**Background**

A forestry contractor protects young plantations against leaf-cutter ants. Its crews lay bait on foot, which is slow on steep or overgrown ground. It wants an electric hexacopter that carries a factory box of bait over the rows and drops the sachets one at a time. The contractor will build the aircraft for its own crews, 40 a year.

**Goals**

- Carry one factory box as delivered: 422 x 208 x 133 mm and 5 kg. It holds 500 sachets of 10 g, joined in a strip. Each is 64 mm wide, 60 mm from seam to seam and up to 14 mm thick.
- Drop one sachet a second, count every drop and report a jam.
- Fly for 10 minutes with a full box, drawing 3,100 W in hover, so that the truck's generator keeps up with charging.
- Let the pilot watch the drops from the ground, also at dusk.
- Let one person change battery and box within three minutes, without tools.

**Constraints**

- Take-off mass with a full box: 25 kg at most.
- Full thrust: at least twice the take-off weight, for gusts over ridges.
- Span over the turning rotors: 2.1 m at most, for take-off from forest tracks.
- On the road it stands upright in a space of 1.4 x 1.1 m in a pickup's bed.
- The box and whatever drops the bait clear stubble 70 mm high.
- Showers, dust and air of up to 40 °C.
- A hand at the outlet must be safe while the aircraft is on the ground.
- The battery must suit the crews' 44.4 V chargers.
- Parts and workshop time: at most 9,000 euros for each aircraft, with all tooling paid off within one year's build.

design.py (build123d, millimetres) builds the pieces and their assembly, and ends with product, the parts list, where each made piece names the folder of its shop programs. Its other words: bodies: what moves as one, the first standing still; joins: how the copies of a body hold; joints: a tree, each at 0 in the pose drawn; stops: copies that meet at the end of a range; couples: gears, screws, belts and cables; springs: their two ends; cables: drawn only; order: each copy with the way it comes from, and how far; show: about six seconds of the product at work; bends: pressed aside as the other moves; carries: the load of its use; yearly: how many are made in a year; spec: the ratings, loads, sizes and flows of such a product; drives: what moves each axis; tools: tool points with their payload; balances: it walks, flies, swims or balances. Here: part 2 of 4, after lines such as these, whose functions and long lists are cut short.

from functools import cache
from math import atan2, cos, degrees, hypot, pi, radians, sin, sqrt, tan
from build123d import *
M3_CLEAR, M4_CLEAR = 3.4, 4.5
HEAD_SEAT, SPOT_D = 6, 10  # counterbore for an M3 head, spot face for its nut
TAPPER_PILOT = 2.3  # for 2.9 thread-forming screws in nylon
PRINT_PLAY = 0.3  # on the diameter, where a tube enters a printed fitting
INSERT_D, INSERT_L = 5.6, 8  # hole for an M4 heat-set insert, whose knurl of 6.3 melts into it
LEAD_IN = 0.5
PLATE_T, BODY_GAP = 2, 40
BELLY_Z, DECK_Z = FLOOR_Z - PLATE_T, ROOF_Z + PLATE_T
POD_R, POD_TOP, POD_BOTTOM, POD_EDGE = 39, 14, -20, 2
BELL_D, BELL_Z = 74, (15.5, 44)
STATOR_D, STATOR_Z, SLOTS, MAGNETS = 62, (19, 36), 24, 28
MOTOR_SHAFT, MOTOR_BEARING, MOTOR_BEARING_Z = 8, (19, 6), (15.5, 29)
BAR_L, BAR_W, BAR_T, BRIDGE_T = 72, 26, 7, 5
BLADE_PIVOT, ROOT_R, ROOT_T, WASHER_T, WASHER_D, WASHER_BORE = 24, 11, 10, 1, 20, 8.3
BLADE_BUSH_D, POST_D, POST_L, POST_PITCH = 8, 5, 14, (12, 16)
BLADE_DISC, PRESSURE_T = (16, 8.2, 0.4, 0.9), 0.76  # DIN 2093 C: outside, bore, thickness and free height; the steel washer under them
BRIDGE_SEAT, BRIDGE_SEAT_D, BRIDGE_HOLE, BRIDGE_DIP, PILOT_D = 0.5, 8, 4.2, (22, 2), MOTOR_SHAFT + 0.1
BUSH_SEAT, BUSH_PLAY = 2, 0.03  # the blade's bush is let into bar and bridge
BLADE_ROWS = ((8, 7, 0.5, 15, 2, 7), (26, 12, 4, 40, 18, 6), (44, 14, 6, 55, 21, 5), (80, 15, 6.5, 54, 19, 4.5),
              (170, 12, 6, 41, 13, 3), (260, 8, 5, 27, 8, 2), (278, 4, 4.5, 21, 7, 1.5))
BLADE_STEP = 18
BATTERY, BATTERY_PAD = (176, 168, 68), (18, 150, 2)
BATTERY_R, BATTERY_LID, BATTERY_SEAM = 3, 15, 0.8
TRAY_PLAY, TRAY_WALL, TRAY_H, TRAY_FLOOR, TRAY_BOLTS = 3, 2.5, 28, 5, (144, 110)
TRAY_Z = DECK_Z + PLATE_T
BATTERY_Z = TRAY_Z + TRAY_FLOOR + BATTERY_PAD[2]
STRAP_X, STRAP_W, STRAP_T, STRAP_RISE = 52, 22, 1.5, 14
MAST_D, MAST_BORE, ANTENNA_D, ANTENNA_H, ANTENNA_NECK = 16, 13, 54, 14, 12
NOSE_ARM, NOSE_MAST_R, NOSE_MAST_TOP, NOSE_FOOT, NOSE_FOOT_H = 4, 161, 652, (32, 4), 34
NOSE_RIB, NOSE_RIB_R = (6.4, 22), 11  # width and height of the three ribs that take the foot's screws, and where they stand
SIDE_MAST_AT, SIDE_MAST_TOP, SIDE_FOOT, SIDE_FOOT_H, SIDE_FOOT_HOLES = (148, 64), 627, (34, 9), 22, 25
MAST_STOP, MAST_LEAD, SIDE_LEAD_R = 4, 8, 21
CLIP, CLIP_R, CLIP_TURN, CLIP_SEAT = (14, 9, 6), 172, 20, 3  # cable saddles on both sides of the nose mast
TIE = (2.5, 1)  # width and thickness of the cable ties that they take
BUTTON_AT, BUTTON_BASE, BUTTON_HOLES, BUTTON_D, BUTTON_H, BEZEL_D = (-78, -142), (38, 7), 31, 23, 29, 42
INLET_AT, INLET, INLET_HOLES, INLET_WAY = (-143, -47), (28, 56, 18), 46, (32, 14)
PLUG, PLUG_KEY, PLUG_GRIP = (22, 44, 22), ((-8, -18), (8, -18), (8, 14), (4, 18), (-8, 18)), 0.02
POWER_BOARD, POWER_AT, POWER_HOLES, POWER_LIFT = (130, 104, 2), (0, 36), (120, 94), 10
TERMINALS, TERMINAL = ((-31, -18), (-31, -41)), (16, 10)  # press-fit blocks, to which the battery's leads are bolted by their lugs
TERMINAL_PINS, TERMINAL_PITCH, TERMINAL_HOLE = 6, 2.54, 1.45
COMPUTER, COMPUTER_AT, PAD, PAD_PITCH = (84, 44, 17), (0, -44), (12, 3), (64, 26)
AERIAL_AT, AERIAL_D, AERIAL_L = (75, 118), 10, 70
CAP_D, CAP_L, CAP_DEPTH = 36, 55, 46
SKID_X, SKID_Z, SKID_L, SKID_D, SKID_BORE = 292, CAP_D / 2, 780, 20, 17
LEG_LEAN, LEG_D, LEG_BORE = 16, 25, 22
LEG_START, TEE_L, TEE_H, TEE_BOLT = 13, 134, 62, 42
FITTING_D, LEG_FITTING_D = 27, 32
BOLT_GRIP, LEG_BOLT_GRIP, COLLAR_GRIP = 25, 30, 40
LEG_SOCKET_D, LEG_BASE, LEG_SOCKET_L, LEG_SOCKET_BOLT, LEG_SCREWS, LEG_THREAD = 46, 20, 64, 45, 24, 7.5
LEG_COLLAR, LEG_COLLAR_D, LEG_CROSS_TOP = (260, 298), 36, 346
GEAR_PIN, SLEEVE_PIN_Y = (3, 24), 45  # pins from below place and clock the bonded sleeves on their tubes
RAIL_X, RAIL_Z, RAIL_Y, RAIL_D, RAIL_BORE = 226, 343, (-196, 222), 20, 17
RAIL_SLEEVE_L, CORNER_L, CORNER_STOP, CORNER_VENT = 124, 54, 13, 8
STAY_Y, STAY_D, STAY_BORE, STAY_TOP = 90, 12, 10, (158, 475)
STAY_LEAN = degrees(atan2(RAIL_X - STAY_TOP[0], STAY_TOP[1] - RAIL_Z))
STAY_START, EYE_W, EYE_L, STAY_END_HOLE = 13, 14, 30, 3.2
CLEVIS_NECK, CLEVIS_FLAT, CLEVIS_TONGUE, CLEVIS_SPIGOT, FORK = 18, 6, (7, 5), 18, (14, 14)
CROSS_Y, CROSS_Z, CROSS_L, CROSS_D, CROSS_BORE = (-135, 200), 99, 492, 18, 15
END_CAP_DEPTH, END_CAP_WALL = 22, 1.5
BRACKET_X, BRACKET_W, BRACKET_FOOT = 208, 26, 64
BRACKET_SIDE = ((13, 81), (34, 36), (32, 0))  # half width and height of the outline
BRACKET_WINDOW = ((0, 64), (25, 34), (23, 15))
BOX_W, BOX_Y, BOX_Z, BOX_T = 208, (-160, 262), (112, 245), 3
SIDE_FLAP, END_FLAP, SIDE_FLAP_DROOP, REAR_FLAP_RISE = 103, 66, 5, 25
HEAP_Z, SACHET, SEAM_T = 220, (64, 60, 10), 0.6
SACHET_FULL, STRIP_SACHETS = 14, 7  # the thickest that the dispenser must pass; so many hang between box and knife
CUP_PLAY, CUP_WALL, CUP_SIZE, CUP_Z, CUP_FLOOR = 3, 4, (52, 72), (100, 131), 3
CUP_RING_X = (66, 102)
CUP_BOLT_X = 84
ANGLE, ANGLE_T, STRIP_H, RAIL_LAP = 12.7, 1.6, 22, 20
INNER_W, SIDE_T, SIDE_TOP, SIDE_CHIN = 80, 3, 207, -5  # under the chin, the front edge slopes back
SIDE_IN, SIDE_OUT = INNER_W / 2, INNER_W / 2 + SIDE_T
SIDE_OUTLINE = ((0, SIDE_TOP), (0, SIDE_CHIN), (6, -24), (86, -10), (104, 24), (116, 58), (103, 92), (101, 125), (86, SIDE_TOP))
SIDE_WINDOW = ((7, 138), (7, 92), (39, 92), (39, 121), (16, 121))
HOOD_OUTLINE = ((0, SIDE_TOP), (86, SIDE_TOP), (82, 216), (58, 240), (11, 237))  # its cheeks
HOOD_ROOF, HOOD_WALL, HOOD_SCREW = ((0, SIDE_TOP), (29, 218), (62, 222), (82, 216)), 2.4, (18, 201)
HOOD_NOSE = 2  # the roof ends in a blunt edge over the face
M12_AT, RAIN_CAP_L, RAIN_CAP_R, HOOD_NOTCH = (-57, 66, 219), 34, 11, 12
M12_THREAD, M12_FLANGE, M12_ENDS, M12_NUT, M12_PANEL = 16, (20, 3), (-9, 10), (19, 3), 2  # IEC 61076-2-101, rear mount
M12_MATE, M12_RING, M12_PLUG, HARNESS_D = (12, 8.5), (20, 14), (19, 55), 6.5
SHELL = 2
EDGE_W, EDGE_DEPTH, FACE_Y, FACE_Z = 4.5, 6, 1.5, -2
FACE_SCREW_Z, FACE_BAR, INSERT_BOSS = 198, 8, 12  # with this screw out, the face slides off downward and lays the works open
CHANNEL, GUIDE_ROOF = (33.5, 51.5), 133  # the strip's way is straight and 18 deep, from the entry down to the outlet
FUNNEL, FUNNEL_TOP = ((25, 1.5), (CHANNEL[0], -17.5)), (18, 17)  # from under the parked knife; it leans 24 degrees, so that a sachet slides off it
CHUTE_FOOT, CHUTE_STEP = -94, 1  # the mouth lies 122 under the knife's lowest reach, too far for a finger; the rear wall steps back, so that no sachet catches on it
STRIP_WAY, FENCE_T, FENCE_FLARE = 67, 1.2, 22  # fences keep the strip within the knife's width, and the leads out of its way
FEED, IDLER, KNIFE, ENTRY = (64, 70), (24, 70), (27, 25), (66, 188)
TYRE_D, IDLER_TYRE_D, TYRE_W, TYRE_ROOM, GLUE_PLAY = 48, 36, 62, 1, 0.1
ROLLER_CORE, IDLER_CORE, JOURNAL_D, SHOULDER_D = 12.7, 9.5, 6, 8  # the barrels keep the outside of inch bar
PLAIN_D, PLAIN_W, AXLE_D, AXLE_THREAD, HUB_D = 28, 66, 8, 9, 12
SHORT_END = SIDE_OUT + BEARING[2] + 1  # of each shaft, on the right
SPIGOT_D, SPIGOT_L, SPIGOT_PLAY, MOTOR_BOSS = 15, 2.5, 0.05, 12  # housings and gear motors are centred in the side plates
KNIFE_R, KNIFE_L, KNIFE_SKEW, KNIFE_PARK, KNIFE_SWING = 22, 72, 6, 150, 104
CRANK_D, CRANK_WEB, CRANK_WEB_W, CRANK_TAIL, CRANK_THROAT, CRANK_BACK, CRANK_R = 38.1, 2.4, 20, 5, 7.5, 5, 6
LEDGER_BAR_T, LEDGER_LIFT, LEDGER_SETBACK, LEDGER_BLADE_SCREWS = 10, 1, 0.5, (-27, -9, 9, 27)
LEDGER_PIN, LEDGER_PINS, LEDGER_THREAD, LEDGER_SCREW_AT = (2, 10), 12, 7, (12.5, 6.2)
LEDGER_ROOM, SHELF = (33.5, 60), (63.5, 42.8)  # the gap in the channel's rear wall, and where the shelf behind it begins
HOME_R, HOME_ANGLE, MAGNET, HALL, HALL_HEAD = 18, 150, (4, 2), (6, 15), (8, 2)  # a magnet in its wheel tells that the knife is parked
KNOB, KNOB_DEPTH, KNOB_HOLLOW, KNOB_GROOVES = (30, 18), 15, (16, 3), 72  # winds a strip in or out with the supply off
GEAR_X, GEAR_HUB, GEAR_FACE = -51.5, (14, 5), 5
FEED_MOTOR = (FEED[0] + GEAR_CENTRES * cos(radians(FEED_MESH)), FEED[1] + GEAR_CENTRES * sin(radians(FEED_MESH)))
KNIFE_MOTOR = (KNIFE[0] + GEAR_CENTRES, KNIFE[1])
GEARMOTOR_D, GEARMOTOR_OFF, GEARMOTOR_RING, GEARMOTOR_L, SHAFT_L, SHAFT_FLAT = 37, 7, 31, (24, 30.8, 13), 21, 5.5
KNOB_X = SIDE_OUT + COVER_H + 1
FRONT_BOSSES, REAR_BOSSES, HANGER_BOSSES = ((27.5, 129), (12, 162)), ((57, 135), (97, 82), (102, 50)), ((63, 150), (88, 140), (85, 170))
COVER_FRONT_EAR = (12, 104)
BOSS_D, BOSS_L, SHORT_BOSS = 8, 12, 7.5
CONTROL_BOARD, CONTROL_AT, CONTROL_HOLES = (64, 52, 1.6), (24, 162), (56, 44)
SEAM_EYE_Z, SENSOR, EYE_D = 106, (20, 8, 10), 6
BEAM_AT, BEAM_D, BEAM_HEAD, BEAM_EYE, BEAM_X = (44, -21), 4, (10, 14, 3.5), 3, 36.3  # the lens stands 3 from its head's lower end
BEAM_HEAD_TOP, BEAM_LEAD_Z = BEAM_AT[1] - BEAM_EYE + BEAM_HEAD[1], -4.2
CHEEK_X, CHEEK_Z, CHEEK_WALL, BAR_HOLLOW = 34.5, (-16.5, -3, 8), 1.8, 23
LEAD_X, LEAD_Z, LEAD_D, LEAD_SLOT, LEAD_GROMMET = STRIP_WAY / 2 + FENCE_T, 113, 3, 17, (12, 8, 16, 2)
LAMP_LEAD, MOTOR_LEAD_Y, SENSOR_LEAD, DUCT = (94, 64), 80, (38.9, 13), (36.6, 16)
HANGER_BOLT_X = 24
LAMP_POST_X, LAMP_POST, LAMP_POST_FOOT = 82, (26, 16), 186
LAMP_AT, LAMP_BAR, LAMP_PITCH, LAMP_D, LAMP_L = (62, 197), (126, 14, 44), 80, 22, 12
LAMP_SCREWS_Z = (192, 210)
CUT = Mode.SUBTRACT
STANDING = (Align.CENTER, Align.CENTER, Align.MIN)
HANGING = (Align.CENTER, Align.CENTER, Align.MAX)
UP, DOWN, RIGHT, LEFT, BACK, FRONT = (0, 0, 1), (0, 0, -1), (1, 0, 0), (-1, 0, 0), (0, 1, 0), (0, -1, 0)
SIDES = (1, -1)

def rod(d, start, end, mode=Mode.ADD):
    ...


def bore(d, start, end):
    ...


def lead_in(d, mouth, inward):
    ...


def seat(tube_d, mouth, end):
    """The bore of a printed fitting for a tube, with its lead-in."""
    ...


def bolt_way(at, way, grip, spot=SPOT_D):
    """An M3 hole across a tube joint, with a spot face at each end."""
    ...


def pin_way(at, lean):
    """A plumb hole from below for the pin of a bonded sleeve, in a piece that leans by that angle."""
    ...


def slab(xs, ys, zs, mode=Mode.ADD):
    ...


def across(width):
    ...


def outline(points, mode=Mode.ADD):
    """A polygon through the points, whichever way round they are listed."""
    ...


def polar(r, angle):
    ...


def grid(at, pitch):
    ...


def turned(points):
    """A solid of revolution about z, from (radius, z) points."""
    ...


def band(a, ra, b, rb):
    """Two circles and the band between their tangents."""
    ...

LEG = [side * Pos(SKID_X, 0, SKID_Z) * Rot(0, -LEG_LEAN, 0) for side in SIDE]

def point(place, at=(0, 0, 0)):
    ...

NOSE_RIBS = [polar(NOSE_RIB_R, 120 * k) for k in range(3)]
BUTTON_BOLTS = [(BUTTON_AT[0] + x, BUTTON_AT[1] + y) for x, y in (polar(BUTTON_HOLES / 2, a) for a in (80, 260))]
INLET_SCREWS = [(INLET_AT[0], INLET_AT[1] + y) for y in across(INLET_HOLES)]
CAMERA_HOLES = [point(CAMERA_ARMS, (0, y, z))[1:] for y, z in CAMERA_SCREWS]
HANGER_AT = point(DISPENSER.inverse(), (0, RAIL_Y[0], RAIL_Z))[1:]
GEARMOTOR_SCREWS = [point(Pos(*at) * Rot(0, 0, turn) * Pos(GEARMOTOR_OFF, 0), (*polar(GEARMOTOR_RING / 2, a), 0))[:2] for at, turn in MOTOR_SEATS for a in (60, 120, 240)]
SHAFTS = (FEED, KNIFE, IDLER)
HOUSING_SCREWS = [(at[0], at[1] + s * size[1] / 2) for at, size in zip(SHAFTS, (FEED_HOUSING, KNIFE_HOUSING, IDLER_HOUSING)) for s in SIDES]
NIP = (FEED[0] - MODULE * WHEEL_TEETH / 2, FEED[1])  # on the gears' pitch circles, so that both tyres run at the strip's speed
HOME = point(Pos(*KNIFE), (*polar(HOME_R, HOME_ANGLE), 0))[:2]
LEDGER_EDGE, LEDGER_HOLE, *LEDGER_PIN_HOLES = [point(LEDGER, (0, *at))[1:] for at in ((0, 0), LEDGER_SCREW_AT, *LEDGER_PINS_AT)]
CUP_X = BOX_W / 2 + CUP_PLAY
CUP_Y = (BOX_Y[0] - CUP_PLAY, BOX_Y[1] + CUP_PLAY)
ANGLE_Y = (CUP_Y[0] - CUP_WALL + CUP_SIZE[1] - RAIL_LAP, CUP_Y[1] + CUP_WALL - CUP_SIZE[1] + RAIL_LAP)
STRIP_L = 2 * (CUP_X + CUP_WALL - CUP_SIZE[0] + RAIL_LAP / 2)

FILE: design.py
def make_motor_bell():
    r, (low, top), shaft = BELL_D / 2, BELL_Z, MOTOR_SHAFT / 2
    with BuildPart() as bell:
        add(turned([(0, POD_TOP + 0.5), (shaft + 1.3, POD_TOP + 0.5), (shaft + 1.3, low), (shaft, low), (shaft, STATOR_Z[1] - 1), (shaft + 1.3, STATOR_Z[1] - 1),
                    (shaft + 1.3, top - 7.5), (14, top - 7.5), (14, top - 2.5), (r - 3, top - 2.5), (r - 3, low), (r, low), (r, top - 6), (r - 0.7, top - 6),
                    (r - 0.7, top - 5), (r, top - 5), (r, top - 1.5), (r - 1.5, top), (shaft, top), (shaft, top + 3), (0, top + 3)]))
        with BuildSketch(Plane.XY.offset(STATOR_Z[0])), PolarLocations(STATOR_D / 2 + 1.9, MAGNETS):
            Rectangle(2.6, 5.5)
        extrude(amount=STATOR_Z[1] - STATOR_Z[0])
        with BuildSketch(Plane.XY.offset(top - 4.5)), PolarLocations(r - 1, 12):  # vents
            Rectangle(6, 12)
        extrude(amount=1.5, mode=CUT)
        for at in grid((0, 0), POST_PITCH):
            bore(3, (*at, top), (*at, top - 7))
    return bell.part


def make_ring(inside, outside, width):
    return turned([(inside / 2, 0), (outside / 2, 0), (outside / 2, width), (inside / 2, width)])


# ---------------------------------------------------------------- propeller
def clamp_bar_sketch(pivot_d):
    with BuildSketch() as bar:
        SlotOverall(BAR_L, BAR_W - 2)
        RectangleRounded(2 * POST_PITCH[0], BAR_W, 5)
        with GridLocations(*POST_PITCH, 2, 2):
            Circle(M3_CLEAR / 2, mode=CUT)
        with GridLocations(2 * BLADE_PIVOT, 0, 2, 1):
            Circle(pivot_d / 2, mode=CUT)
        Circle(PILOT_D / 2, mode=CUT)
    return bar.sketch


def make_blade_bar():
    with BuildPart() as bar:
        extrude(clamp_bar_sketch(4), amount=BAR_T)
        for x in across(2 * BLADE_PIVOT):
            bore(BLADE_BUSH_D, (x, 0, BAR_T), (x, 0, BAR_T - BUSH_SEAT))
    return bar.part


def make_blade_bridge():
    with BuildPart() as bridge:
        extrude(clamp_bar_sketch(BRIDGE_HOLE), amount=BRIDGE_T)
        for x in across(2 * BLADE_PIVOT):
            bore(BRIDGE_SEAT_D, (x, 0, BRIDGE_T - BRIDGE_SEAT), (x, 0, BRIDGE_T))
            bore(BLADE_BUSH_D, (x, 0, 0), (x, 0, BUSH_SEAT))
        slab(across(BRIDGE_DIP[0]), across(BAR_W), (BRIDGE_T - BRIDGE_DIP[1], BRIDGE_T), CUT)
    return bridge.part


def make_blade_post():
    return make_ring(3.1, POST_D, POST_L)


def make_blade_bush():
    """Its ends carry the blade's pull into bar and bridge. The screw clamps it solid, so its length sets the springs."""
    r, hole, length = (BLADE_BUSH_D - BUSH_PLAY) / 2, 4.1 / 2, POST_L + 2 * BUSH_SEAT
    return turned([(hole, 0), (r - 0.3, 0), (r, 0.3), (r, length - 0.3), (r - 0.3, length), (hole, length)])


def make_thrust_washer():
    return make_ring(WASHER_BORE, WASHER_D, WASHER_T)


def make_pressure_washer():
    """Spreads the springs' force over the upper thrust washer."""
    return make_ring(WASHER_BORE, WASHER_D, PRESSURE_T)


def aerofoil(x, y, z, chord, pitch, thick):
    """A cambered section across the blade at station x."""
    place = Plane.YZ.offset(x).location * Pos(y, z) * Rot(0, 0, pitch)
    stations = (1, 0.8, 0.55, 0.3, 0.12, 0.03)
    half = lambda t: thick * (1.48 * sqrt(t) - 0.63 * t - 1.76 * t ** 2 + 1.42 * t ** 3 - 0.51 * t ** 4) + 0.25 * t
    camber = lambda t: 0.12 * (chord - 14) * t * (1 - t)
    rim = [(-chord * t, camber(t) + half(t)) for t in stations] + [(0, 0)] + [(-chord * t, camber(t) - half(t)) for t in stations[::-1]]
    with BuildSketch() as section:
        with BuildLine():
            Spline(*rim)
            Line(rim[-1], rim[0])
        make_face()
    return place * section.sketch.face()


def blade_row(x):
    a, b = next(pair for pair in zip(BLADE_ROWS, BLADE_ROWS[1:]) if x <= pair[1][0])
    return [u + (v - u) * (x - a[0]) / (b[0] - a[0]) for u, v in zip(a, b)]


@cache
def make_blade_ccw():
    with BuildPart() as blade:
        loft([aerofoil(*blade_row(x)) for x in range(BLADE_ROWS[0][0], BLADE_ROWS[-1][0] + 1, BLADE_STEP)])
        with BuildSketch():
            band((0, 0), ROOT_R, (16, -1), 6)
        extrude(amount=ROOT_T / 2, both=True)
        bore(BLADE_BUSH_D + 0.1, (0, 0, -ROOT_T), (0, 0, ROOT_T))
    return blade.part


def make_blade_cw():
    with BuildPart() as blade:
        add(mirror(make_blade_ccw(), Plane.XZ, mode=Mode.PRIVATE))
    return blade.part


# ---------------------------------------------------------------- on the deck
def make_battery_tray():
    w, l = BATTERY[0] + 2 * TRAY_PLAY, BATTERY[1] + 2 * TRAY_PLAY
    with BuildPart() as tray:
        with BuildSketch():
            RectangleRounded(w + 2 * TRAY_WALL, l + 2 * TRAY_WALL, 5)
        extrude(amount=TRAY_H)
        with BuildSketch(Plane.XY.offset(TRAY_FLOOR)):
            RectangleRounded(w, l, 5 - TRAY_WALL)
        extrude(amount=TRAY_H, mode=CUT)
        with BuildSketch():  # lightening windows
            with GridLocations(0, l / 2 - 4, 1, 2):
                RectangleRounded(2 * STRAP_X - STRAP_W - 14, l / 2 - 18, 8)
            with GridLocations(w - 20, 0, 2, 1):
                RectangleRounded(12, 90, 5)
        extrude(amount=TRAY_FLOOR, mode=CUT)
        for s in SIDES:  # each strap passes through the floor and under it
            xs = (s * STRAP_X - STRAP_W / 2 - 1, s * STRAP_X + STRAP_W / 2 + 1)
            slab(xs, across(l), (0, STRAP_T + 0.5), CUT)
            for t in SIDES:
                slab(xs, (t * (BATTERY[1] / 2 - 0.5), t * l / 2), (0, TRAY_FLOOR), CUT)
        for at in grid((0, 0), TRAY_BOLTS):
            bore(M3_CLEAR, (*at, 0), (*at, TRAY_FLOOR))
            bore(6.5, (*at, TRAY_FLOOR - 2), (*at, TRAY_FLOOR))
    return tray.part


def make_battery():
    with BuildPart() as pack:
        Box(*BATTERY, align=STANDING)
        fillet(pack.edges(), BATTERY_R)
        with BuildSketch(Plane.XY.offset(BATTERY[2] - BATTERY_LID)):  # seam of its lid
            Rectangle(*BATTERY[:2])
            RectangleRounded(BATTERY[0] - 2 * BATTERY_SEAM, BATTERY[1] - 2 * BATTERY_SEAM, BATTERY_R - BATTERY_SEAM, mode=CUT)
        extrude(amount=BATTERY_SEAM, mode=CUT)
    return pack.part


def make_battery_pad():
    with BuildPart() as pad:
        Box(*BATTERY_PAD, align=STANDING)
    return pad.part


def make_strap(rise=0):
    """Webbing round the battery and the tray's floor, with its buckle; with a rise it arches over the battery's leads."""
    half, low, top = BATTERY[1] / 2, TRAY_Z + STRAP_T + 0.5 - BATTERY_Z, BATTERY[2]
    with BuildPart() as strap:
        with BuildSketch(Plane.YZ):
            for t, mode in ((STRAP_T, Mode.ADD), (0, CUT)):
                with BuildLine():
                    Polyline((half + t, top + t), (half + t, low - t), (-half - t, low - t), (-half - t, top + t), (-half / 2, top + t))
                    if rise:
                        ThreePointArc((-half / 2, top + t), (half / 4, top + rise + t), (half + t, top + t))
                    else:
                        Line((-half / 2, top + t), (half + t, top + t))
                make_face(mode=mode)
        extrude(amount=STRAP_W / 2, both=True)
        with BuildSketch(Plane.XY.offset(top + 0.5 + 0.7 * rise)), Locations((0, -12)):
            RectangleRounded(STRAP_W + 8, 30, 3)
            with GridLocations(0, 13, 1, 2):
                Rectangle(STRAP_W + 1, 8, mode=CUT)
        extrude(amount=5)
    return strap.part


def mast_collar(height):
    """The socket of a mast foot."""
    rod(MAST_D + 6, (0, 0, 0), (0, 0, height))
    seat(MAST_D, (0, 0, height), (0, 0, MAST_STOP))
    bore(MAST_LEAD, (0, 0, 0), (0, 0, height))


def make_nose_mast_foot():
    """Stands between the screws of a hinge block; its own come from below, into its ribs."""
    with BuildPart() as foot:
        Cylinder(NOSE_FOOT[0] / 2, NOSE_FOOT[1], align=STANDING)
        with Locations(*NOSE_RIBS):
            Cylinder(NOSE_RIB[0] / 2, NOSE_RIB[1], align=STANDING)
        chamfer(foot.edges().group_by(Axis.Z)[-1], 2)
        mast_collar(NOSE_FOOT_H)
        for at in NOSE_RIBS:
            bore(TAPPER_PILOT, (*at, 0), (*at, BOSS_L - 2))
    return foot.part


def make_side_mast_foot():
    with BuildPart() as foot:
        with BuildSketch():
            RectangleRounded(SIDE_FOOT[0], SIDE_FOOT[0], 3)
            with GridLocations(SIDE_FOOT_HOLES, SIDE_FOOT_HOLES, 2, 2):
                Circle(M3_CLEAR / 2, mode=CUT)
        extrude(amount=SIDE_FOOT[1])
        with PolarLocations(MAST_D / 2 + 3, 4):  # ribs
            Cylinder(2, SIDE_FOOT_H - 4, align=STANDING)
        mast_collar(SIDE_FOOT_H)
    return foot.part


def make_deck_clip():
    """A saddle with a tunnel for a cable tie at each end."""
    l, w, h = CLIP
    with BuildPart() as clip:
        with BuildSketch():
            RectangleRounded(w, l, 2)
        extrude(amount=h)
        bore(M3_CLEAR, (0, 0, 0), (0, 0, h))
        slab(across(w), across(HEAD_SEAT + 0.4), (CLIP_SEAT, h), CUT)
        with Locations((0, 0, CLIP_SEAT + TIE[1])):
            Box(TIE[0] + 1, l, TIE[1] + 0.5, mode=CUT)
    return clip.part


def make_antenna():
    r, neck = ANTENNA_D / 2, MAST_D / 2
    return turned([(0, 0), (r - 5, 0), (r - 1, -2), (r, -5), (r - 0.6, -5.5), (r, -6), (r, -9), (r - 4, -ANTENNA_H), (neck + 2, -ANTENNA_H),
                   (neck + 2, -ANTENNA_H - ANTENNA_NECK), (neck + 0.05, -ANTENNA_H - ANTENNA_NECK), (neck + 0.05, -ANTENNA_H), (0, -ANTENNA_H)])


def make_button_base():
    with BuildPart() as base:
        with BuildSketch():
            Circle(BUTTON_BASE[0] / 2)
            Circle(MAST_LEAD / 2, mode=CUT)
            with Locations(*[(x - BUTTON_AT[0], y - BUTTON_AT[1]) for x, y in BUTTON_BOLTS]):
                Circle(M3_CLEAR / 2, mode=CUT)
        extrude(amount=BUTTON_BASE[1])
        seat(BUTTON_D, (0, 0, BUTTON_BASE[1]), (0, 0, 2))
    return base.part


def make_button():
    r = BUTTON_D / 2
    return turned([(0, 2), (r, 2), (r, 12), (r + 4, 15), (r + 4, BUTTON_H - 4), (r, BUTTON_H - 4), (r, BUTTON_H - 1), (r - 2, BUTTON_H), (0, BUTTON_H)])


def make_bezel():
    r = BUTTON_D / 2
    return turned([(r, BUTTON_H - 4), (BEZEL_D / 2, BUTTON_H - 4), (BEZEL_D / 2, BUTTON_H - 2), (BEZEL_D / 2 - 3, BUTTON_H), (r + 2, BUTTON_H), (r, BUTTON_H - 2)])


def make_inlet():
    with BuildPart() as inlet:
        with BuildSketch():
            RectangleRounded(*INLET[:2], 3)
        extrude(amount=INLET[2])
        with BuildSketch(Plane.XY.offset(INLET[2])):  # keyed mouth
            outline(PLUG_KEY)
        extrude(amount=-10, mode=CUT)
        for x, y in INLET_SCREWS:
            bore(3, (0, y - INLET_AT[1], 0), (0, y - INLET_AT[1], 8))
    return inlet.part


def make_plug():
    with BuildPart() as plug:
        with BuildSketch():
            RectangleRounded(*PLUG[:2], 3)
        extrude(amount=PLUG[2])
        with BuildSketch():
            outline(PLUG_KEY)
            offset(amount=PLUG_GRIP, kind=Kind.INTERSECTION)
        extrude(amount=-9.5)
        with Locations(*[(0, s * PLUG[1] / 2, z) for s in SIDES for z in (8, 12, 16)]):  # finger grips
            Box(PLUG[0] - 6, 2, 2, mode=CUT)
    return plug.part


# ---------------------------------------------------------------- inside the body
def board(size, holes):
    with BuildPart() as pcb:
        with BuildSketch():
            Rectangle(*size[:2])
            with GridLocations(*holes, 2, 2):
                Circle(1.6, mode=CUT)
        extrude(amount=size[2])
    return pcb.part


def make_power_board():
    with BuildPart() as pcb:
        add(board(POWER_BOARD, POWER_HOLES))
        with BuildSketch(), Locations(*TERMINALS), GridLocations(TERMINAL_PITCH, TERMINAL_PITCH, TERMINAL_PINS, TERMINAL_PINS):
            Circle(TERMINAL_HOLE / 2)
        extrude(amount=POWER_BOARD[2], mode=CUT)
    return pcb.part


def make_control_board():
    return board(CONTROL_BOARD, CONTROL_HOLES)


def make_case(size, sockets):
    """A cased electronic unit with two rows of sockets in its lid."""
    with BuildPart() as case:
        with BuildSketch():
            RectangleRounded(*size[:2], 4)
        extrude(amount=size[2])
        chamfer(case.edges().group_by(Axis.Z)[-1], 1.5)
        with Locations((0, 0, size[2])), GridLocations(13, size[1] - 14, sockets, 2):
            Box(10, 4, 4, mode=CUT)
    return case.part


def make_damping_pad():
    with BuildPart() as pad:
        Box(PAD[0], PAD[0], PAD[1], align=STANDING)
    return pad.part


def make_aerial():
    r = AERIAL_D / 2
    return turned([(0, 8), (3, 8), (3, 0), (r + 1, 0), (r + 1, -12), (r, -14), (r - 1, 2 - AERIAL_L), (r - 3, -AERIAL_L), (0, -AERIAL_L)])


def make_grommet(hole, inside, d, lip, panel):
    """Its panel lies under z = 0."""
    with BuildPart() as grommet:
        with Locations((0, 0, lip / 2), (0, 0, -panel - lip / 2)):
            Cylinder(d / 2, lip)
        fillet(grommet.edges(), 0.4 * lip)
        Cylinder(hole / 2, panel, align=HANGING)
        Hole(inside / 2)
        fillet(grommet.edges().filter_by(GeomType.CIRCLE).filter_by(lambda e: abs(e.radius - inside / 2) < 0.01), 0.2 * lip)
    return grommet.part


# ---------------------------------------------------------------- landing gear; z runs up the leg
def make_leg_socket():
    """Its top is cut on the slant, to lie flat under the belly."""
    belly = Rot(0, LEG_LEAN, 0)
    r, big = LEG_FITTING_D / 2, LEG_SOCKET_D / 2
    with BuildPart() as socket:
        add(turned([(0, 8), (big, 8), (big, 4 - LEG_BASE), (r, -LEG_BASE - 3), (r, LEAD_IN - LEG_SOCKET_L), (r - LEAD_IN, -LEG_SOCKET_L), (0, -LEG_SOCKET_L)]))
        split(bisect_by=Plane(belly), keep=Keep.BOTTOM)
        bore(LEG_D + 0.1, (0, 0, -LEG_SOCKET_L), (0, 0, -LEG_BASE))  # for 25 mm tube
        lead_in(LEG_D + 0.1, (0, 0, -LEG_SOCKET_L), UP)
        bore(LEG_D - 5, (0, 0, -LEG_BASE), (0, 0, 8))
        bolt_way((0, 0, -LEG_SOCKET_BOLT), BACK, LEG_BOLT_GRIP)
        with Locations(belly), GridLocations(LEG_SCREWS, LEG_SCREWS, 2, 2):
            Hole(2, LEG_THREAD)
    return socket.part


def make_tee():
    with BuildPart() as tee:
        rod(FITTING_D + 1, (0, -TEE_L / 2, 0), (0, TEE_L / 2, 0))
        add(turned([(0, 0), (FITTING_D / 2, 0), (LEG_FITTING_D / 2, LEG_START - 3), (LEG_FITTING_D / 2, TEE_H), (0, TEE_H)]))
        for s in SIDES:
            seat(SKID_D, (0, s * TEE_L / 2, 0), (0, 0, 0))
        seat(LEG_D, (0, 0, TEE_H), (0, 0, LEG_START))
        bolt_way((0, 0, TEE_BOLT), BACK, LEG_BOLT_GRIP)
        pin_way((0, 0, 0), LEG_LEAN)
    return tee.part


def make_skid_cap():
    """Stretched over the skid's end; z runs inward from its outer face."""
    r, grip = CAP_D / 2, SKID_D / 2 - 0.5
    with BuildPart() as cap:
        with BuildSketch(Plane.XZ) as half:
            outline([(0, 0), (r, 0), (r, 22), (r - 4, 25), (r - 4, 34), (r - 1, 37), (r - 1, CAP_L), (grip, CAP_L), (grip, CAP_L - CAP_DEPTH), (0, CAP_L - CAP_DEPTH)])
            fillet(half.vertices().filter_by(lambda v: v.X > r - 2), 2)
        revolve(axis=Axis.Z)
    return cap.part


def make_leg_cross():
    """Bolted to the leg by its collar; its sleeve carries the side rail."""
    x, _, z = point(LEG[0].inverse(), (RAIL_X, 0, RAIL_Z))
    middle = sum(LEG_COLLAR) / 2
    with BuildPart() as cross:
        rod(LEG_COLLAR_D, (0, 0, LEG_COLLAR[0]), (0, 0, LEG_COLLAR[1]))
        rod(LEG_FITTING_D - 1, (0, 0, LEG_COLLAR[1]), (0, 0, LEG_CROSS_TOP))
        slab(across(12), across(COLLAR_GRIP), (middle - 12, middle + 12))
        rod(FITTING_D, (x, -RAIL_SLEEVE_L / 2, z), (x, RAIL_SLEEVE_L / 2, z))
        slab((0, x), across(20), (z - 12, z + 12))
        for s in SIDES:
            seat(RAIL_D, (x, s * RAIL_SLEEVE_L / 2, z), (x, 0, z))
            pin_way((x, s * SLEEVE_PIN_Y, z), LEG_LEAN)
        seat(LEG_D, (0, 0, LEG_COLLAR[0]), (0, 0, LEG_CROSS_TOP))
        bolt_way((0, 0, middle), BACK, COLLAR_GRIP)
    return cross.part


# ---------------------------------------------------------------- upper rail frame
def make_rail_corner():
    with BuildPart() as corner:
        rod(FITTING_D, (0, 0, 0), (CORNER_L, 0, 0))
        rod(FITTING_D, (0, 0, 0), (0, CORNER_L, 0))
        with BuildPart() as knuckle:
            Box(*[FITTING_D + 1] * 3)
            fillet(knuckle.edges(), 6)
        seat(RAIL_D, (CORNER_L, 0, 0), (CORNER_STOP, 0, 0))
        seat(RAIL_D, (0, CORNER_L, 0), (0, CORNER_STOP, 0))
        for way in (Vector(RIGHT), Vector(BACK)):  # vents for the glue
            bore(CORNER_VENT, way * CORNER_L, way * -FITTING_D)
    return corner.part


def make_stay_eye():
    with BuildPart() as eye:
        rod(FITTING_D, (0, -EYE_W / 2, 0), (0, EYE_W / 2, 0))
        rod(STAY_D + 5, (0, 0, 8), (0, 0, EYE_L))
        for s in SIDES:
            seat(RAIL_D, (0, s * EYE_W / 2, 0), (0, 0, 0))
        bore(RAIL_D + PRINT_PLAY, (0, -EYE_W, 0), (0, EYE_W, 0))
        seat(STAY_D, (0, 0, EYE_L), (0, 0, STAY_START))
        pin_way((0, 0, 0), STAY_LEAN)
    return eye.part


def make_stay_end():
    """Bonded into the stay; its tongue is bolted in the fork. The bolt's axis is the origin."""
    r, spigot, (low, tip) = STAY_D / 2, STAY_BORE / 2 - 0.05, CLEVIS_TONGUE
    with BuildPart() as end:
        add(turned([(0, tip), (r - 2, tip), (r, tip - 2), (r, -CLEVIS_NECK), (spigot, -CLEVIS_NECK), (spigot, LEAD_IN - CLEVIS_NECK - CLEVIS_SPIGOT),
                    (spigot - LEAD_IN, -CLEVIS_NECK - CLEVIS_SPIGOT), (0, -CLEVIS_NECK - CLEVIS_SPIGOT)]))
        for s in SIDES:
            slab(across(2 * STAY_D), (s * CLEVIS_FLAT / 2, s * STAY_D), (-low, tip), CUT)
        bore(STAY_END_HOLE, (0, -r, 0), (0, r, 0))
    return end.part


def make_stay_fork():
    drop = BELLY_Z - STAY_TOP[1]
    with BuildPart() as fork:
        slab(across(FORK[0]), across(FORK[1]), (0, -drop + 8))
        with BuildSketch(Plane.XZ):
            band((0, 8 - drop), FORK[0] / 2, (0, -drop), 5.5)
        extrude(amount=FORK[1] / 2, both=True)
        slab(across(2 * FORK[0]), across(CLEVIS_FLAT + PRINT_PLAY), (8 - drop, -2 * drop), CUT)
        bore(M3_CLEAR, (0, -FORK[1], -drop), (0, FORK[1], -drop))
        bore(INSERT_D, (0, 0, 0), (0, 0, -INSERT_L - 1))
    return fork.part

# ---------------------------------------------------------------- box tray
def make_tray_bracket():
    """An open frame from the skid up to a cross tube."""
    x, z, half = BRACKET_X - SKID_X, CROSS_Z - SKID_Z, BRACKET_W / 2
    mirrored = lambda side: [*side, *[(-y, h) for y, h in side[::-1] if y]]
    with BuildPart() as bracket:
        with BuildSketch(Plane.YZ):
            outline(mirrored(BRACKET_SIDE))
            outline(mirrored(BRACKET_WINDOW), CUT)
        extrude(amount=SKID_X, both=True)
        with BuildSketch(Plane.XZ):
            outline([(half, 0), (x / 2 + half + 4, z / 2 - 4), (x + half, z - 8), (x + half, z), (x - half, z), (x / 2 - half, z / 2 - 4), (-half, 0)])
        extrude(amount=BRACKET_FOOT, both=True, mode=Mode.INTERSECT)
        rod(FITTING_D + 1, (0, -BRACKET_FOOT / 2, 0), (0, BRACKET_FOOT / 2, 0))
        rod(FITTING_D + 1, (x - half, 0, z), (x + half, 0, z))
        for s in SIDES:
            seat(SKID_D, (0, s * BRACKET_FOOT / 2, 0), (0, 0, 0))
        seat(CROSS_D, (x - half, 0, z), (0, 0, z))
        bore(SKID_D + PRINT_PLAY, (0, -BRACKET_FOOT, 0), (0, BRACKET_FOOT, 0))
        bolt_way((0, 0, 0), RIGHT, BOLT_GRIP)
        bolt_way((x, 0, z), BACK, BOLT_GRIP)
    return bracket.part


def make_end_cap():
    """Stretched over a cross tube's end, which lies at z = 0."""
    r, t = CROSS_D / 2, END_CAP_WALL
    with BuildPart() as cap:
        rod(CROSS_D + 2 * t, (0, 0, -END_CAP_DEPTH), (0, 0, t))
        fillet(cap.edges().group_by(Axis.Z)[-1], t)
        Cylinder(r - 0.2, END_CAP_DEPTH, align=HANGING, mode=CUT)
    return cap.part


def corner_cup(side, end):
    """side: 1 right, -1 left; end: 0 front, 1 rear. The box stands on its floor, the cross tube passes under it."""
    out = 2 * end - 1
    x_in, y_in, floor = side * CUP_X, CUP_Y[end], BOX_Z[0]
    x_out, y_out = x_in + side * CUP_WALL, y_in + out * CUP_WALL
    x_far, y_far = x_out - side * CUP_SIZE[0], y_out - out * CUP_SIZE[1]
    ring = [(side * x, CROSS_Y[end], CROSS_Z) for x in CUP_RING_X]
    with BuildPart() as cup:
        slab((x_out, x_far), (y_out, y_far), CUP_Z)
        slab((x_in, x_far), (y_in, y_far), (floor, CUP_Z[1]), CUT)
        slab((x_in, x_far), (y_in, y_far), (CUP_Z[0], floor - CUP_FLOOR), CUT)
        rod(FITTING_D - 1, *ring)
        slab((ring[0][0], ring[1][0]), (CROSS_Y[end] - BOLT_GRIP / 2, CROSS_Y[end] + BOLT_GRIP / 2), (CROSS_Z - 4, floor))
        bore(CROSS_D + PRINT_PLAY, (x_far, CROSS_Y[end], CROSS_Z), (x_out, CROSS_Y[end], CROSS_Z))
        lead_in(CROSS_D + PRINT_PLAY, ring[0], (side, 0, 0))
        bolt_way((side * CUP_BOLT_X, CROSS_Y[end], CROSS_Z), BACK, BOLT_GRIP)
        lap = (ANGLE_Y[end] + out * 0.3, y_far - out * RAIL_LAP)  # rebates for the side angle and the end strip
        slab((x_in + side * ANGLE_T, x_in - side * (ANGLE - ANGLE_T + 0.3)), lap, (floor - ANGLE_T, CUP_Z[1]), CUT)
        slab((side * (STRIP_L / 2 + 0.3), x_far), (y_in, y_in + out * PLATE_T), (CUP_Z[0] + 2, CUP_Z[1]), CUT)
    return cup.part


def make_front_right_cup():
    return corner_cup(1, 0)


def make_front_left_cup():
    return corner_cup(-1, 0)


def make_rear_right_cup():
    return corner_cup(1, 1)


def make_rear_left_cup():
    return corner_cup(-1, 1)


def make_tray_angle():
    with BuildPart() as angle:
        with BuildSketch():
            outline([(0, 0), (ANGLE, 0), (ANGLE, ANGLE_T), (ANGLE_T, ANGLE_T), (ANGLE_T, ANGLE), (0, ANGLE)])
        extrude(amount=ANGLE_Y[1] - ANGLE_Y[0])
    return angle.part


def make_tray_strip():
    with BuildPart() as strip:
        with BuildSketch():
            RectangleRounded(STRIP_L, STRIP_H, 1)
        extrude(amount=PLATE_T)
    return strip.part


def make_bait_box():
    half, (front, rear), (low, top) = BOX_W / 2, BOX_Y, BOX_Z
    with BuildPart() as box:
        slab(across(BOX_W), BOX_Y, BOX_Z)
        slab(across(BOX_W - 2 * BOX_T), (front + BOX_T, rear - BOX_T), (low + BOX_T, top), CUT)
        for turn in (0, 180):  # the long flaps lie open
            with Locations(Pos(0, (front + rear) / 2, top) * Rot(0, 0, turn) * Pos(half - 1, 0, 0) * Rot(0, SIDE_FLAP_DROOP, 0)):
                Box(SIDE_FLAP, rear - front - 4, BOX_T, align=(Align.MIN, Align.CENTER, Align.MAX))
        for y, turn, rise in ((front + 1, 0, 3), (rear - 1, 180, REAR_FLAP_RISE)):  # the short ones are folded in
            with Locations(Pos(0, y, top - 0.5) * Rot(0, 0, turn) * Rot(rise, 0, 0)):
                Box(BOX_W - 2 * BOX_T - 2, END_FLAP, BOX_T, align=(Align.CENTER, Align.MIN, Align.MAX))
    return box.part


def make_sachets():
    """The folded strip in its box: the lower layers as one block, the top layer sachet by sachet."""
    w, pitch, _ = SACHET
    with BuildPart() as sachet:
        with BuildSketch(Plane.YZ):
            with BuildLine():
                for s in SIDES:
                    ThreePointArc((-s * pitch / 2, s * 0.4), (0, s * SACHET_FULL / 2), (s * pitch / 2, s * 0.4))
                    Line((s * pitch / 2, s * 0.4), (s * pitch / 2, -s * 0.4))
            make_face()
        extrude(amount=w / 2 - 4, both=True)
    with BuildPart() as heap:
        slab(across(BOX_W - 2 * BOX_T), (BOX_Y[0] + BOX_T, BOX_Y[1] - BOX_T), (BOX_Z[0] + BOX_T, HEAP_Z))
        for row in range(1, 7):
            for column in (-1, 0, 1):
                sway = (row * 5 + column * 3) % 7 - 3
                with Locations(Pos(column * (w + 1), BOX_Y[0] + 42 + row * (pitch - 4), HEAP_Z + 4) * Rot(18 + 2 * sway, 2 * sway, 3 * sway)):
                    add(sachet.part)
    return heap.part


def strip_run(s):
    """Place and direction of the strip, s along it from the last cut: through the nip, up the channel, over the entry roller, down to the box."""
    r, wrap = (PLAIN_D + SACHET[2]) / 2 + 1, 107
    straight = sqrt(hypot(ENTRY[0] - NIP[0], ENTRY[1] - NIP[1]) ** 2 - r ** 2)
    lean = degrees(atan2(ENTRY[0] - NIP[0], ENTRY[1] - NIP[1]) - atan2(r, straight))
    s -= straight + NIP[1] - LEDGER_EDGE[1] - LEDGER_LIFT
    turn = min(lean + degrees(max(s, 0) / r), wrap)
    on, rest = polar(r, 180 - turn), polar(s - radians(turn - lean) * r, 90 - turn)
    return ENTRY[0] + on[0] + rest[0], ENTRY[1] + on[1] + rest[1], 90 - turn


def make_strip():
    w, pitch, thick = SACHET
    with BuildPart() as strip:
        with BuildSketch(Plane.YZ):
            with BuildLine():
                ends = []
                for side in SIDES:
                    for k in range(STRIP_SACHETS):
                        rim = []
                        for t in range(11):
                            y, z, way = strip_run(pitch * (k + t / 10))
                            off = polar(SEAM_T / 2 + (thick - SEAM_T) / 2 * sin(pi * t / 10) ** 2, way + side * 90)
                            rim.append((y + off[0], z + off[1]))
                        Spline(*rim)
                        ends += [rim[0]] * (k == 0) + [rim[-1]] * (k == STRIP_SACHETS - 1)
                Line(ends[0], ends[2])
                Line(ends[1], ends[3])
            make_face()
        extrude(amount=w / 2, both=True)
    return strip.part


# ---------------------------------------------------------------- lamps
def make_lamp_post():
    w, t = LAMP_POST
    drop = LAMP_POST_FOOT - RAIL_Z
    with BuildPart() as post:
        with BuildSketch():
            RectangleRounded(w, t, 4)
        extrude(amount=drop)
        rod(FITTING_D + 1, (-w / 2 - 2, 0, 0), (w / 2 + 2, 0, 0))
        for s in SIDES:
            seat(RAIL_D, (s * (w / 2 + 2), 0, 0), (0, 0, 0))
        bolt_way((0, 0, 0), BACK, BOLT_GRIP)
        for z in LAMP_SCREWS_Z:
            bore(M3_CLEAR, (0, -t, z - RAIL_Z), (0, t, z - RAIL_Z))
            bore(6.5, (0, 4 - t / 2, z - RAIL_Z), (0, t, z - RAIL_Z))
    return post.part


def make_lamp_holder():
    """z runs forward from its back."""
    l, t, h = LAMP_BAR
    with BuildPart() as holder:
        with BuildSketch() as front:
            Rectangle(l, h)
            chamfer(front.vertices(), 9)
        extrude(amount=t)
        for s in SIDES:
            x = s * LAMP_PITCH / 2
            rod(LAMP_D + 12, (x, 0, 0), (x, 0, t + 5))
            seat(LAMP_D, (x, 0, t + 5), (x, 0, t + 5 - LAMP_L))
            bore(5, (x, 0, 0), (x, 0, t))
        rod(13, (0, 0, t), (0, 0, t + 3))  # open boss between the lamps
        bore(8, (0, 0, 0), (0, 0, t + 3))
        for z in LAMP_SCREWS_Z:
            bore(TAPPER_PILOT, (LAMP_POST_X - LAMP_AT[0], z - LAMP_AT[1], 0), (LAMP_POST_X - LAMP_AT[0], z - LAMP_AT[1], t - 3))
    return holder.part


def make_lamp():
    with BuildPart() as lamp:
        Cylinder(LAMP_D / 2, LAMP_L, align=STANDING)
        with Locations((0, 0, LAMP_L)), PolarLocations(6.5, 6):
            Cone(1.2, 2.8, 2, align=HANGING, mode=CUT)
    return lamp.part


# ---------------------------------------------------------------- dispenser
def along_x(d, at, x0, x1, mode=Mode.ADD):
    rod(d, (x0, *at), (x1, *at), mode)


def screw_bosses(centres, sides=SIDES, length=BOSS_L):
    """Bosses that take the side plates' thread-forming screws."""
    for s in sides:
        for at in centres:
            along_x(BOSS_D, at, s * SIDE_IN, s * (SIDE_IN - length))
            along_x(TAPPER_PILOT, at, s * SIDE_IN, s * (SIDE_IN - length), CUT)


def tyre_room(*centres):
    for at in centres:
        along_x({FEED: TYRE_D, IDLER: IDLER_TYRE_D}[at] + 2 * TYRE_ROOM, at, -SIDE_IN, SIDE_IN, CUT)


def lead_slot(xs, y):
    """The leads cross the channel beside the strip."""
    slab(xs, (y, y + SHELL), (LEAD_Z - LEAD_SLOT / 2, LEAD_Z + LEAD_SLOT / 2), CUT)


def side_plate_sketch(holes):
    with BuildSketch() as plate:
        outline(SIDE_OUTLINE)
        fillet(plate.vertices().filter_by(lambda v: v.Y < SIDE_TOP), 6)
        screws = (*FRONT_BOSSES, *REAR_BOSSES, LEDGER_HOLE, HOOD_SCREW, *CAMERA_HOLES, *HOUSING_SCREWS)
        for d, centres in ((M3_CLEAR, screws), (SPIGOT_D, SHAFTS), (LEDGER_PIN[0], LEDGER_PIN_HOLES), (M4_CLEAR, (ENTRY, *HANGER_BOSSES)), *holes):
            with Locations(*centres):
                Circle(d / 2, mode=CUT)
    return plate.sketch


def make_right_side():
    with BuildPart() as plate:
        extrude(side_plate_sketch([(LEAD_GROMMET[0], [LAMP_LEAD])]), amount=SIDE_T)
        with BuildSketch() as window:
            outline(SIDE_WINDOW)
            fillet(window.vertices(), 3)
        extrude(amount=SIDE_T, mode=CUT)
    return plate.part


def make_left_side():
    with BuildPart() as plate:
        extrude(side_plate_sketch([(MOTOR_BOSS + SPIGOT_PLAY, (FEED_MOTOR, KNIFE_MOTOR)), (M3_CLEAR, [*GEARMOTOR_SCREWS, COVER_FRONT_EAR]),
                                   (HALL[0] + GLUE_PLAY, [HOME])]), amount=SIDE_T)
    return plate.part


def make_front_guide():
    """The pale chassis behind the face: its edge rails, the channel's front wall, the funnel and the chute with the light barrier's cheeks, and the seat of the control board."""
    wall, low, high, back = CHANNEL[0], IDLER[1] + IDLER_TYRE_D / 2 - 2, 194, FACE_Y + PLATE_T
    (_, roof), (_, lip), eye_y, foot = *FUNNEL, BEAM_AT[0], BEAM_AT[1] - BEAM_EYE - PRINT_PLAY
    pocket = [eye_y + y for y in across(BEAM_HEAD[0] + PRINT_PLAY)]
    with BuildPart() as guide:
        slab(across(INNER_W), (wall - SHELL, wall), (low, high))
        slab(across(INNER_W), (back, back + 3), (FACE_SCREW_Z - FACE_BAR / 2, FACE_SCREW_Z + FACE_BAR / 2))
        with BuildSketch(Plane.YZ):  # cross bar at the outlet; it shuts the knife in from below
            outline([(0, roof), (0, SIDE_CHIN), (4, lip - 1), (FUNNEL[1][0], lip - 1), *FUNNEL[::-1]])
        extrude(amount=SIDE_IN, both=True)
        with BuildSketch(Plane.YZ):  # the funnel's wall rises between the crank's webs
            outline([FUNNEL[0], FUNNEL_TOP, *[(y - SHELL, z) for y, z in (FUNNEL_TOP, FUNNEL[0])]])
        extrude(amount=KNIFE_L / 2 - CRANK_WEB - 1, both=True)
        with BuildSketch(Plane.XZ.offset(-BAR_HOLLOW)):
            for s in SIDES:
                outline([(s * x, z) for x, z in ((SIDE_IN, CHEEK_Z[0]), (CHEEK_X, CHEEK_Z[0]), (CHEEK_X, CHEEK_Z[1]), (SIDE_IN - 1, CHEEK_Z[2]), (SIDE_IN, CHEEK_Z[2]))])
        extrude(amount=BAR_HOLLOW - CHANNEL[1] + PRINT_PLAY)
        slab(across(INNER_W - 2 * BOSS_L), (EDGE_DEPTH, BAR_HOLLOW), (lip - 1, roof - SHELL), CUT)
        slab(across(INNER_W), (EDGE_DEPTH, BAR_HOLLOW), (BEAM_HEAD_TOP, roof - SHELL), CUT)
        chute = (wall, CHANNEL[1] + CHUTE_STEP)
        with BuildSketch(Plane.YZ):  # the chute keeps fingers from the knife; its top passes under the rear guide
            outline([(chute[0] - SHELL, lip), (chute[0], lip), (chute[1] + SHELL, CHEEK_Z[0]), (chute[1] + SHELL, CHUTE_FOOT), (chute[0] - SHELL, CHUTE_FOOT)])
        extrude(amount=CHEEK_X + SHELL, both=True)
        slab(across(2 * CHEEK_X), chute, (CHUTE_FOOT - 1, CHEEK_Z[0]), CUT)
        for s in SIDES:  # a lug with the pocket for a head of the barrier, and the way for its lead
            slab((s * CHEEK_X, s * SIDE_IN), (pocket[0] - CHEEK_WALL, pocket[1] + CHEEK_WALL), (foot - CHEEK_WALL, CHEEK_Z[0]))
            slab((s * BEAM_X, s * SIDE_IN), pocket, (foot, BEAM_HEAD_TOP), CUT)
            slab((s * BEAM_X, s * SIDE_IN), (BAR_HOLLOW, pocket[1]), (BEAM_HEAD_TOP, CHEEK_Z[1]), CUT)
        along_x(BEAM_D, BEAM_AT, -SIDE_IN, SIDE_IN, CUT)
        for s in SIDES:
            slab((s * SIDE_IN, s * (SIDE_IN - EDGE_W)), (0, EDGE_DEPTH), (FACE_Z, SIDE_TOP))
            slab((s * SIDE_IN, s * (SIDE_IN - SHELL)), (0, wall), (low, high))
            slab((s * SIDE_IN, s * (SIDE_IN - SHELL)), (0, NIP[0]), (low + 4, FRONT_BOSSES[0][1]))  # closes the window
            slab((s * DUCT[0], s * (DUCT[0] + FENCE_T)), (EDGE_DEPTH, DUCT[1]), (roof, KNIFE[1] + KNIFE_R))  # keeps a sensor's lead off the knife
            along_x(TAPPER_PILOT, CAMERA_HOLES[0], s * SIDE_IN, s * (SIDE_IN - BOSS_L), CUT)
        slab((DUCT[0] + FENCE_T, SIDE_IN), (EDGE_DEPTH, DUCT[1]), (roof - SHELL, roof), CUT)
        tyre_room(IDLER, FEED)
        for s in SIDES:
            slab((s * SIDE_IN, s * (SIDE_IN - EDGE_W)), (0, EDGE_DEPTH), (KNIFE[1], low))
        slab(across(INNER_W - EDGE_W), (FACE_Y - 0.2, back + 0.2), (lip - 1, SIDE_TOP), CUT)  # grooves for the face, open below
        slab(across(INNER_W - EDGE_W), (0, back), (lip - 1, SIDE_CHIN), CUT)  # their front lips end square, at full thickness
        slab(across(INNER_W - 2 * EDGE_W), (0, back), (lip - 1, roof), CUT)
        rod(INSERT_BOSS, (0, back, FACE_SCREW_Z), (0, back + INSERT_L + 1, FACE_SCREW_Z))
        bore(INSERT_D, (0, back, FACE_SCREW_Z), (0, back + INSERT_L + 1, FACE_SCREW_Z))
        screw_bosses(FRONT_BOSSES, length=SHORT_BOSS)
        screw_bosses([COVER_FRONT_EAR], [-1])
        for x, z in grid((0, CONTROL_AT[1]), CONTROL_HOLES):
            rod(7, (x, wall - 1, z), (x, CONTROL_AT[0], z))
            bore(TAPPER_PILOT, (x, CONTROL_AT[0], z), (x, wall - 1, z))
        bore(EYE_D, (0, wall - SHELL, SEAM_EYE_Z), (0, wall, SEAM_EYE_Z))
        lead_slot((LEAD_X - 1.5, SIDE_IN - SHELL), wall - SHELL)
    return guide.part


def make_face_plate():
    with BuildPart() as face:
        Box(INNER_W - EDGE_W - 0.6, SIDE_TOP - FACE_Z - 0.2, PLATE_T, align=(Align.CENTER, Align.MIN, Align.MIN))
        with Locations((0, FACE_SCREW_Z - FACE_Z)):
            Hole(M4_CLEAR / 2)
    return face.part


def make_rear_guide():
    """The channel's rear wall and the housing round both motors."""
    wall, roof, top = CHANNEL[1], GUIDE_ROOF, ENTRY[1] - PLAIN_D / 2
    back = [(wall, -15), *SIDE_OUTLINE[3:-1], (100, roof), (wall, roof)]
    front, shelf = SHELF
    with BuildPart() as guide:
        with BuildSketch(Plane.YZ):
            outline(back)
            offset(amount=-SHELL, kind=Kind.INTERSECTION, mode=CUT)
            outline([(wall, roof), (wall + SHELL, roof), (wall + SHELL, top), (wall, top)])
            with Locations((wall, sum(LEDGER_ROOM) / 2)):
                Rectangle(4 * SHELL, LEDGER_ROOM[1] - LEDGER_ROOM[0], mode=CUT)
            outline([(front, shelf), (110, shelf), (110, shelf + SHELL), (front, shelf + SHELL)])  # shelf between the tyre and the knife's motor
        extrude(amount=SIDE_IN, both=True)
        slab((SIDE_IN - BOSS_L, SIDE_IN), (MOTOR_LEAD_Y - 10, MOTOR_LEAD_Y + 10), (shelf, shelf + SHELL), CUT)  # way for that motor's lead
        for (y, z), (dy, dz) in zip((*REAR_BOSSES[1:], CAMERA_HOLES[1]), ((8, 3), (10, -2), (1, -7))):  # webs from the bosses to the wall
            for s in SIDES:
                with BuildSketch(Plane.YZ.offset(s * SIDE_IN)):
                    band((y, z), 3, (y + dy, z + dz), 1)
                extrude(amount=-s * BOSS_L)
        screw_bosses([*REAR_BOSSES, CAMERA_HOLES[1]])
        lead_slot((LEAD_X, SIDE_IN), wall)
        with BuildSketch(Plane.XZ.offset(-wall)):  # fences, flared at the top
            for s in SIDES:
                fence = [(STRIP_WAY / 2, NIP[1] + 10), (STRIP_WAY / 2, top - FENCE_FLARE), (SIDE_IN - FENCE_T, top)]
                outline([(s * x, z) for x, z in fence] + [(s * (x + FENCE_T), z) for x, z in fence[::-1]])
        extrude(amount=wall - CHANNEL[0] - PRINT_PLAY)
        tyre_room(IDLER, FEED)
    return guide.part


def make_hanger():
    """Bonded and bolted on the front rail; the side plates are screwed to inserts in its cheeks."""
    with BuildPart() as hanger:
        with BuildSketch(Plane.YZ):
            for at in HANGER_BOSSES:
                band(HANGER_AT, FITTING_D / 2 + 0.5, at, INSERT_BOSS / 2)
            for at in HANGER_BOSSES[1:]:
                band(HANGER_BOSSES[0], INSERT_BOSS / 2, at, INSERT_BOSS / 2)
            outline(HANGER_BOSSES)
        extrude(amount=SIDE_IN, both=True)
        slab(across(INNER_W - 2 * BOSS_L - 4), (0, HANGER_AT[0] - FITTING_D / 2 - 1), (0, SIDE_TOP), CUT)
        for s in SIDES:
            seat(RAIL_D, (s * SIDE_IN, *HANGER_AT), (0, *HANGER_AT))
            bolt_way((s * HANGER_BOLT_X, *HANGER_AT), UP, BOLT_GRIP, 12)
            for at in HANGER_BOSSES:
                along_x(INSERT_D, at, s * SIDE_IN, s * (SIDE_IN - INSERT_L - 1), CUT)
    return hanger.part


def make_hood():
    """A closed roof between two cheeks. The socket's leads come in from under the rain cap, by a notch in the left cheek."""
    (x, back, z), front = M12_AT, M12_AT[1] - RAIN_CAP_L
    with BuildPart() as hood:
        with BuildSketch(Plane.YZ):
            outline([(0, SIDE_TOP + HOOD_NOSE), *HOOD_ROOF[1:], *[(y, h - HOOD_WALL) for y, h in HOOD_ROOF[::-1]]])
            outline(HOOD_OUTLINE, Mode.INTERSECT)
        extrude(amount=SIDE_IN, both=True)
        for s in SIDES:
            with BuildSketch(Plane.YZ.offset(s * SIDE_IN)) as cheek:
                outline(HOOD_OUTLINE)
                fillet(cheek.vertices().filter_by(lambda v: v.Y > SIDE_TOP + 20), 4)
            extrude(amount=s * SIDE_T)
            y, h = HOOD_SCREW
            slab((s * (SIDE_IN - 0.1), s * (SIDE_IN - 9)), (y - 6, y + 6), (h - 5, SIDE_TOP + 4))
            slab((s * SIDE_OUT, s * (SIDE_IN - 9)), (y - 6, y + 6), (SIDE_TOP, SIDE_TOP + 4))
            along_x(TAPPER_PILOT, HOOD_SCREW, s * SIDE_IN, s * (SIDE_IN - 9), CUT)
        for grow, ends, mode in ((SHELL, (front - SHELL, back + M12_PANEL), Mode.ADD), (0, (front, back), CUT)):
            with BuildSketch(Plane.XZ.offset(-ends[0])) as cap:
                r = RAIN_CAP_R + grow
                outline([(-SIDE_OUT, SIDE_TOP), (-SIDE_OUT, z + r), (x - r, z + r), (x - r, SIDE_TOP)])
                fillet(cap.vertices().group_by(Axis.X)[0].sort_by(Axis.Y)[-1], r - 3)
            extrude(amount=ends[0] - ends[1], mode=mode)
        bore(M12_THREAD + PRINT_PLAY, (x, back, z), (x, back + M12_PANEL, z))
        slab((-SIDE_OUT, -SIDE_IN), (front, front + HOOD_NOTCH), (SIDE_TOP, HOOD_ROOF[1][1] - HOOD_WALL), CUT)
    return hood.part


def make_harness_socket():
    """Its flange's seat lies on z = 0."""
    r, (flange, flange_t), (tail, face), mate = M12_THREAD / 2, M12_FLANGE, M12_ENDS, M12_MATE[0] / 2
    return turned([(0, tail), (r, tail), (r, -flange_t), (flange / 2, -flange_t), (flange / 2, 0), (r, 0), (r, face - LEAD_IN), (r - LEAD_IN, face),
                   (mate, face), (mate, 1), (0, 1)])


def make_plug_ring():
    (thread, reach), (d, length) = M12_MATE, M12_RING
    with BuildPart() as ring:
        add(turned([(5.1, 0), (thread / 2 - LEAD_IN, 0), (thread / 2, LEAD_IN), (thread / 2, reach), (d / 2, reach), (d / 2, length), (5.1, length)]))
        with BuildSketch(Plane.XY.offset(reach)), PolarLocations(d / 2, 24):
            Rectangle(0.7, 0.7)
        extrude(amount=length - reach, mode=CUT)
    return ring.part


def make_harness_plug():
    (d, length), neck = M12_PLUG, M12_RING[1]
    with BuildPart() as plug:
        add(turned([(0, 0), (5, 0), (5, neck), (d / 2, neck), (d / 2, length - 10), (d / 2 - 0.8, length - 10), (d / 2 - 0.8, length), (0, length)]))
        with BuildSketch(Plane.XY.offset(length - 10)), PolarLocations(d / 2 - 0.8, 12):  # the gland nut's grip
            Circle(0.7)
        extrude(amount=10, mode=CUT)
    return plug.part


# Rollers, knife and gears lie along their own z, which points to the left side
def make_plain_roller():
    """Runs on an axle between the side plates, at the entry."""
    r, hub, hole, w, l = PLAIN_D / 2, HUB_D / 2, AXLE_D / 2 + 0.05, PLAIN_W / 2, SIDE_IN - 0.3
    half = [(hole, l), (hub, l), (hub, w), (r - LEAD_IN, w), (r, w - LEAD_IN)]
    return turned(half + [(x, -z) for x, z in half[::-1]])


def foam_tyre(d, core):
    """Soft sponge, bonded to its roller."""
    with BuildPart() as tyre:
        with BuildSketch():
            Circle(d / 2)
            Circle((core + GLUE_PLAY) / 2, mode=CUT)
        extrude(amount=TYRE_W / 2, both=True)
    return tyre.part


def make_tyre():
    return foam_tyre(TYRE_D, ROLLER_CORE)


def make_idler_tyre():
    return foam_tyre(IDLER_TYRE_D, IDLER_CORE)


def make_entry_axle():
    with BuildPart() as axle:
        Cylinder(AXLE_D / 2, INNER_W)
        chamfer(axle.edges().filter_by(GeomType.CIRCLE), 0.3)
        for s in SIDES:
            bore(4, (0, 0, s * SIDE_IN), (0, 0, s * (SIDE_IN - AXLE_THREAD)))
    return axle.part


def driven_shaft(d, barrel, long=GEAR_HUB[1] + GEAR_FACE - GEAR_X):
    """A barrel with shoulders for its two bearings and a long journal for the wheel."""
    r, sh, j, w = d / 2, SHOULDER_D / 2, JOURNAL_D / 2, barrel / 2
    half = lambda end: [(0, end), (j - LEAD_IN, end), (j, end - LEAD_IN), (j, SIDE_OUT), (sh, SIDE_OUT), (sh, w), (r - LEAD_IN, w), (r, w - LEAD_IN)]
    add(turned(half(long) + [(x, -z) for x, z in half(SHORT_END)[::-1]]))
    slab((SHAFT_FLAT - j, JOURNAL_D), across(JOURNAL_D), (-GEAR_X - 0.5, long), CUT)


def make_feed_roller():
    with BuildPart() as roller:
        driven_shaft(ROLLER_CORE, TYRE_W, KNOB_X + KNOB_DEPTH - 0.5)
    return roller.part


def make_idler_roller():
    with BuildPart() as roller:
        driven_shaft(IDLER_CORE, TYRE_W)
    return roller.part
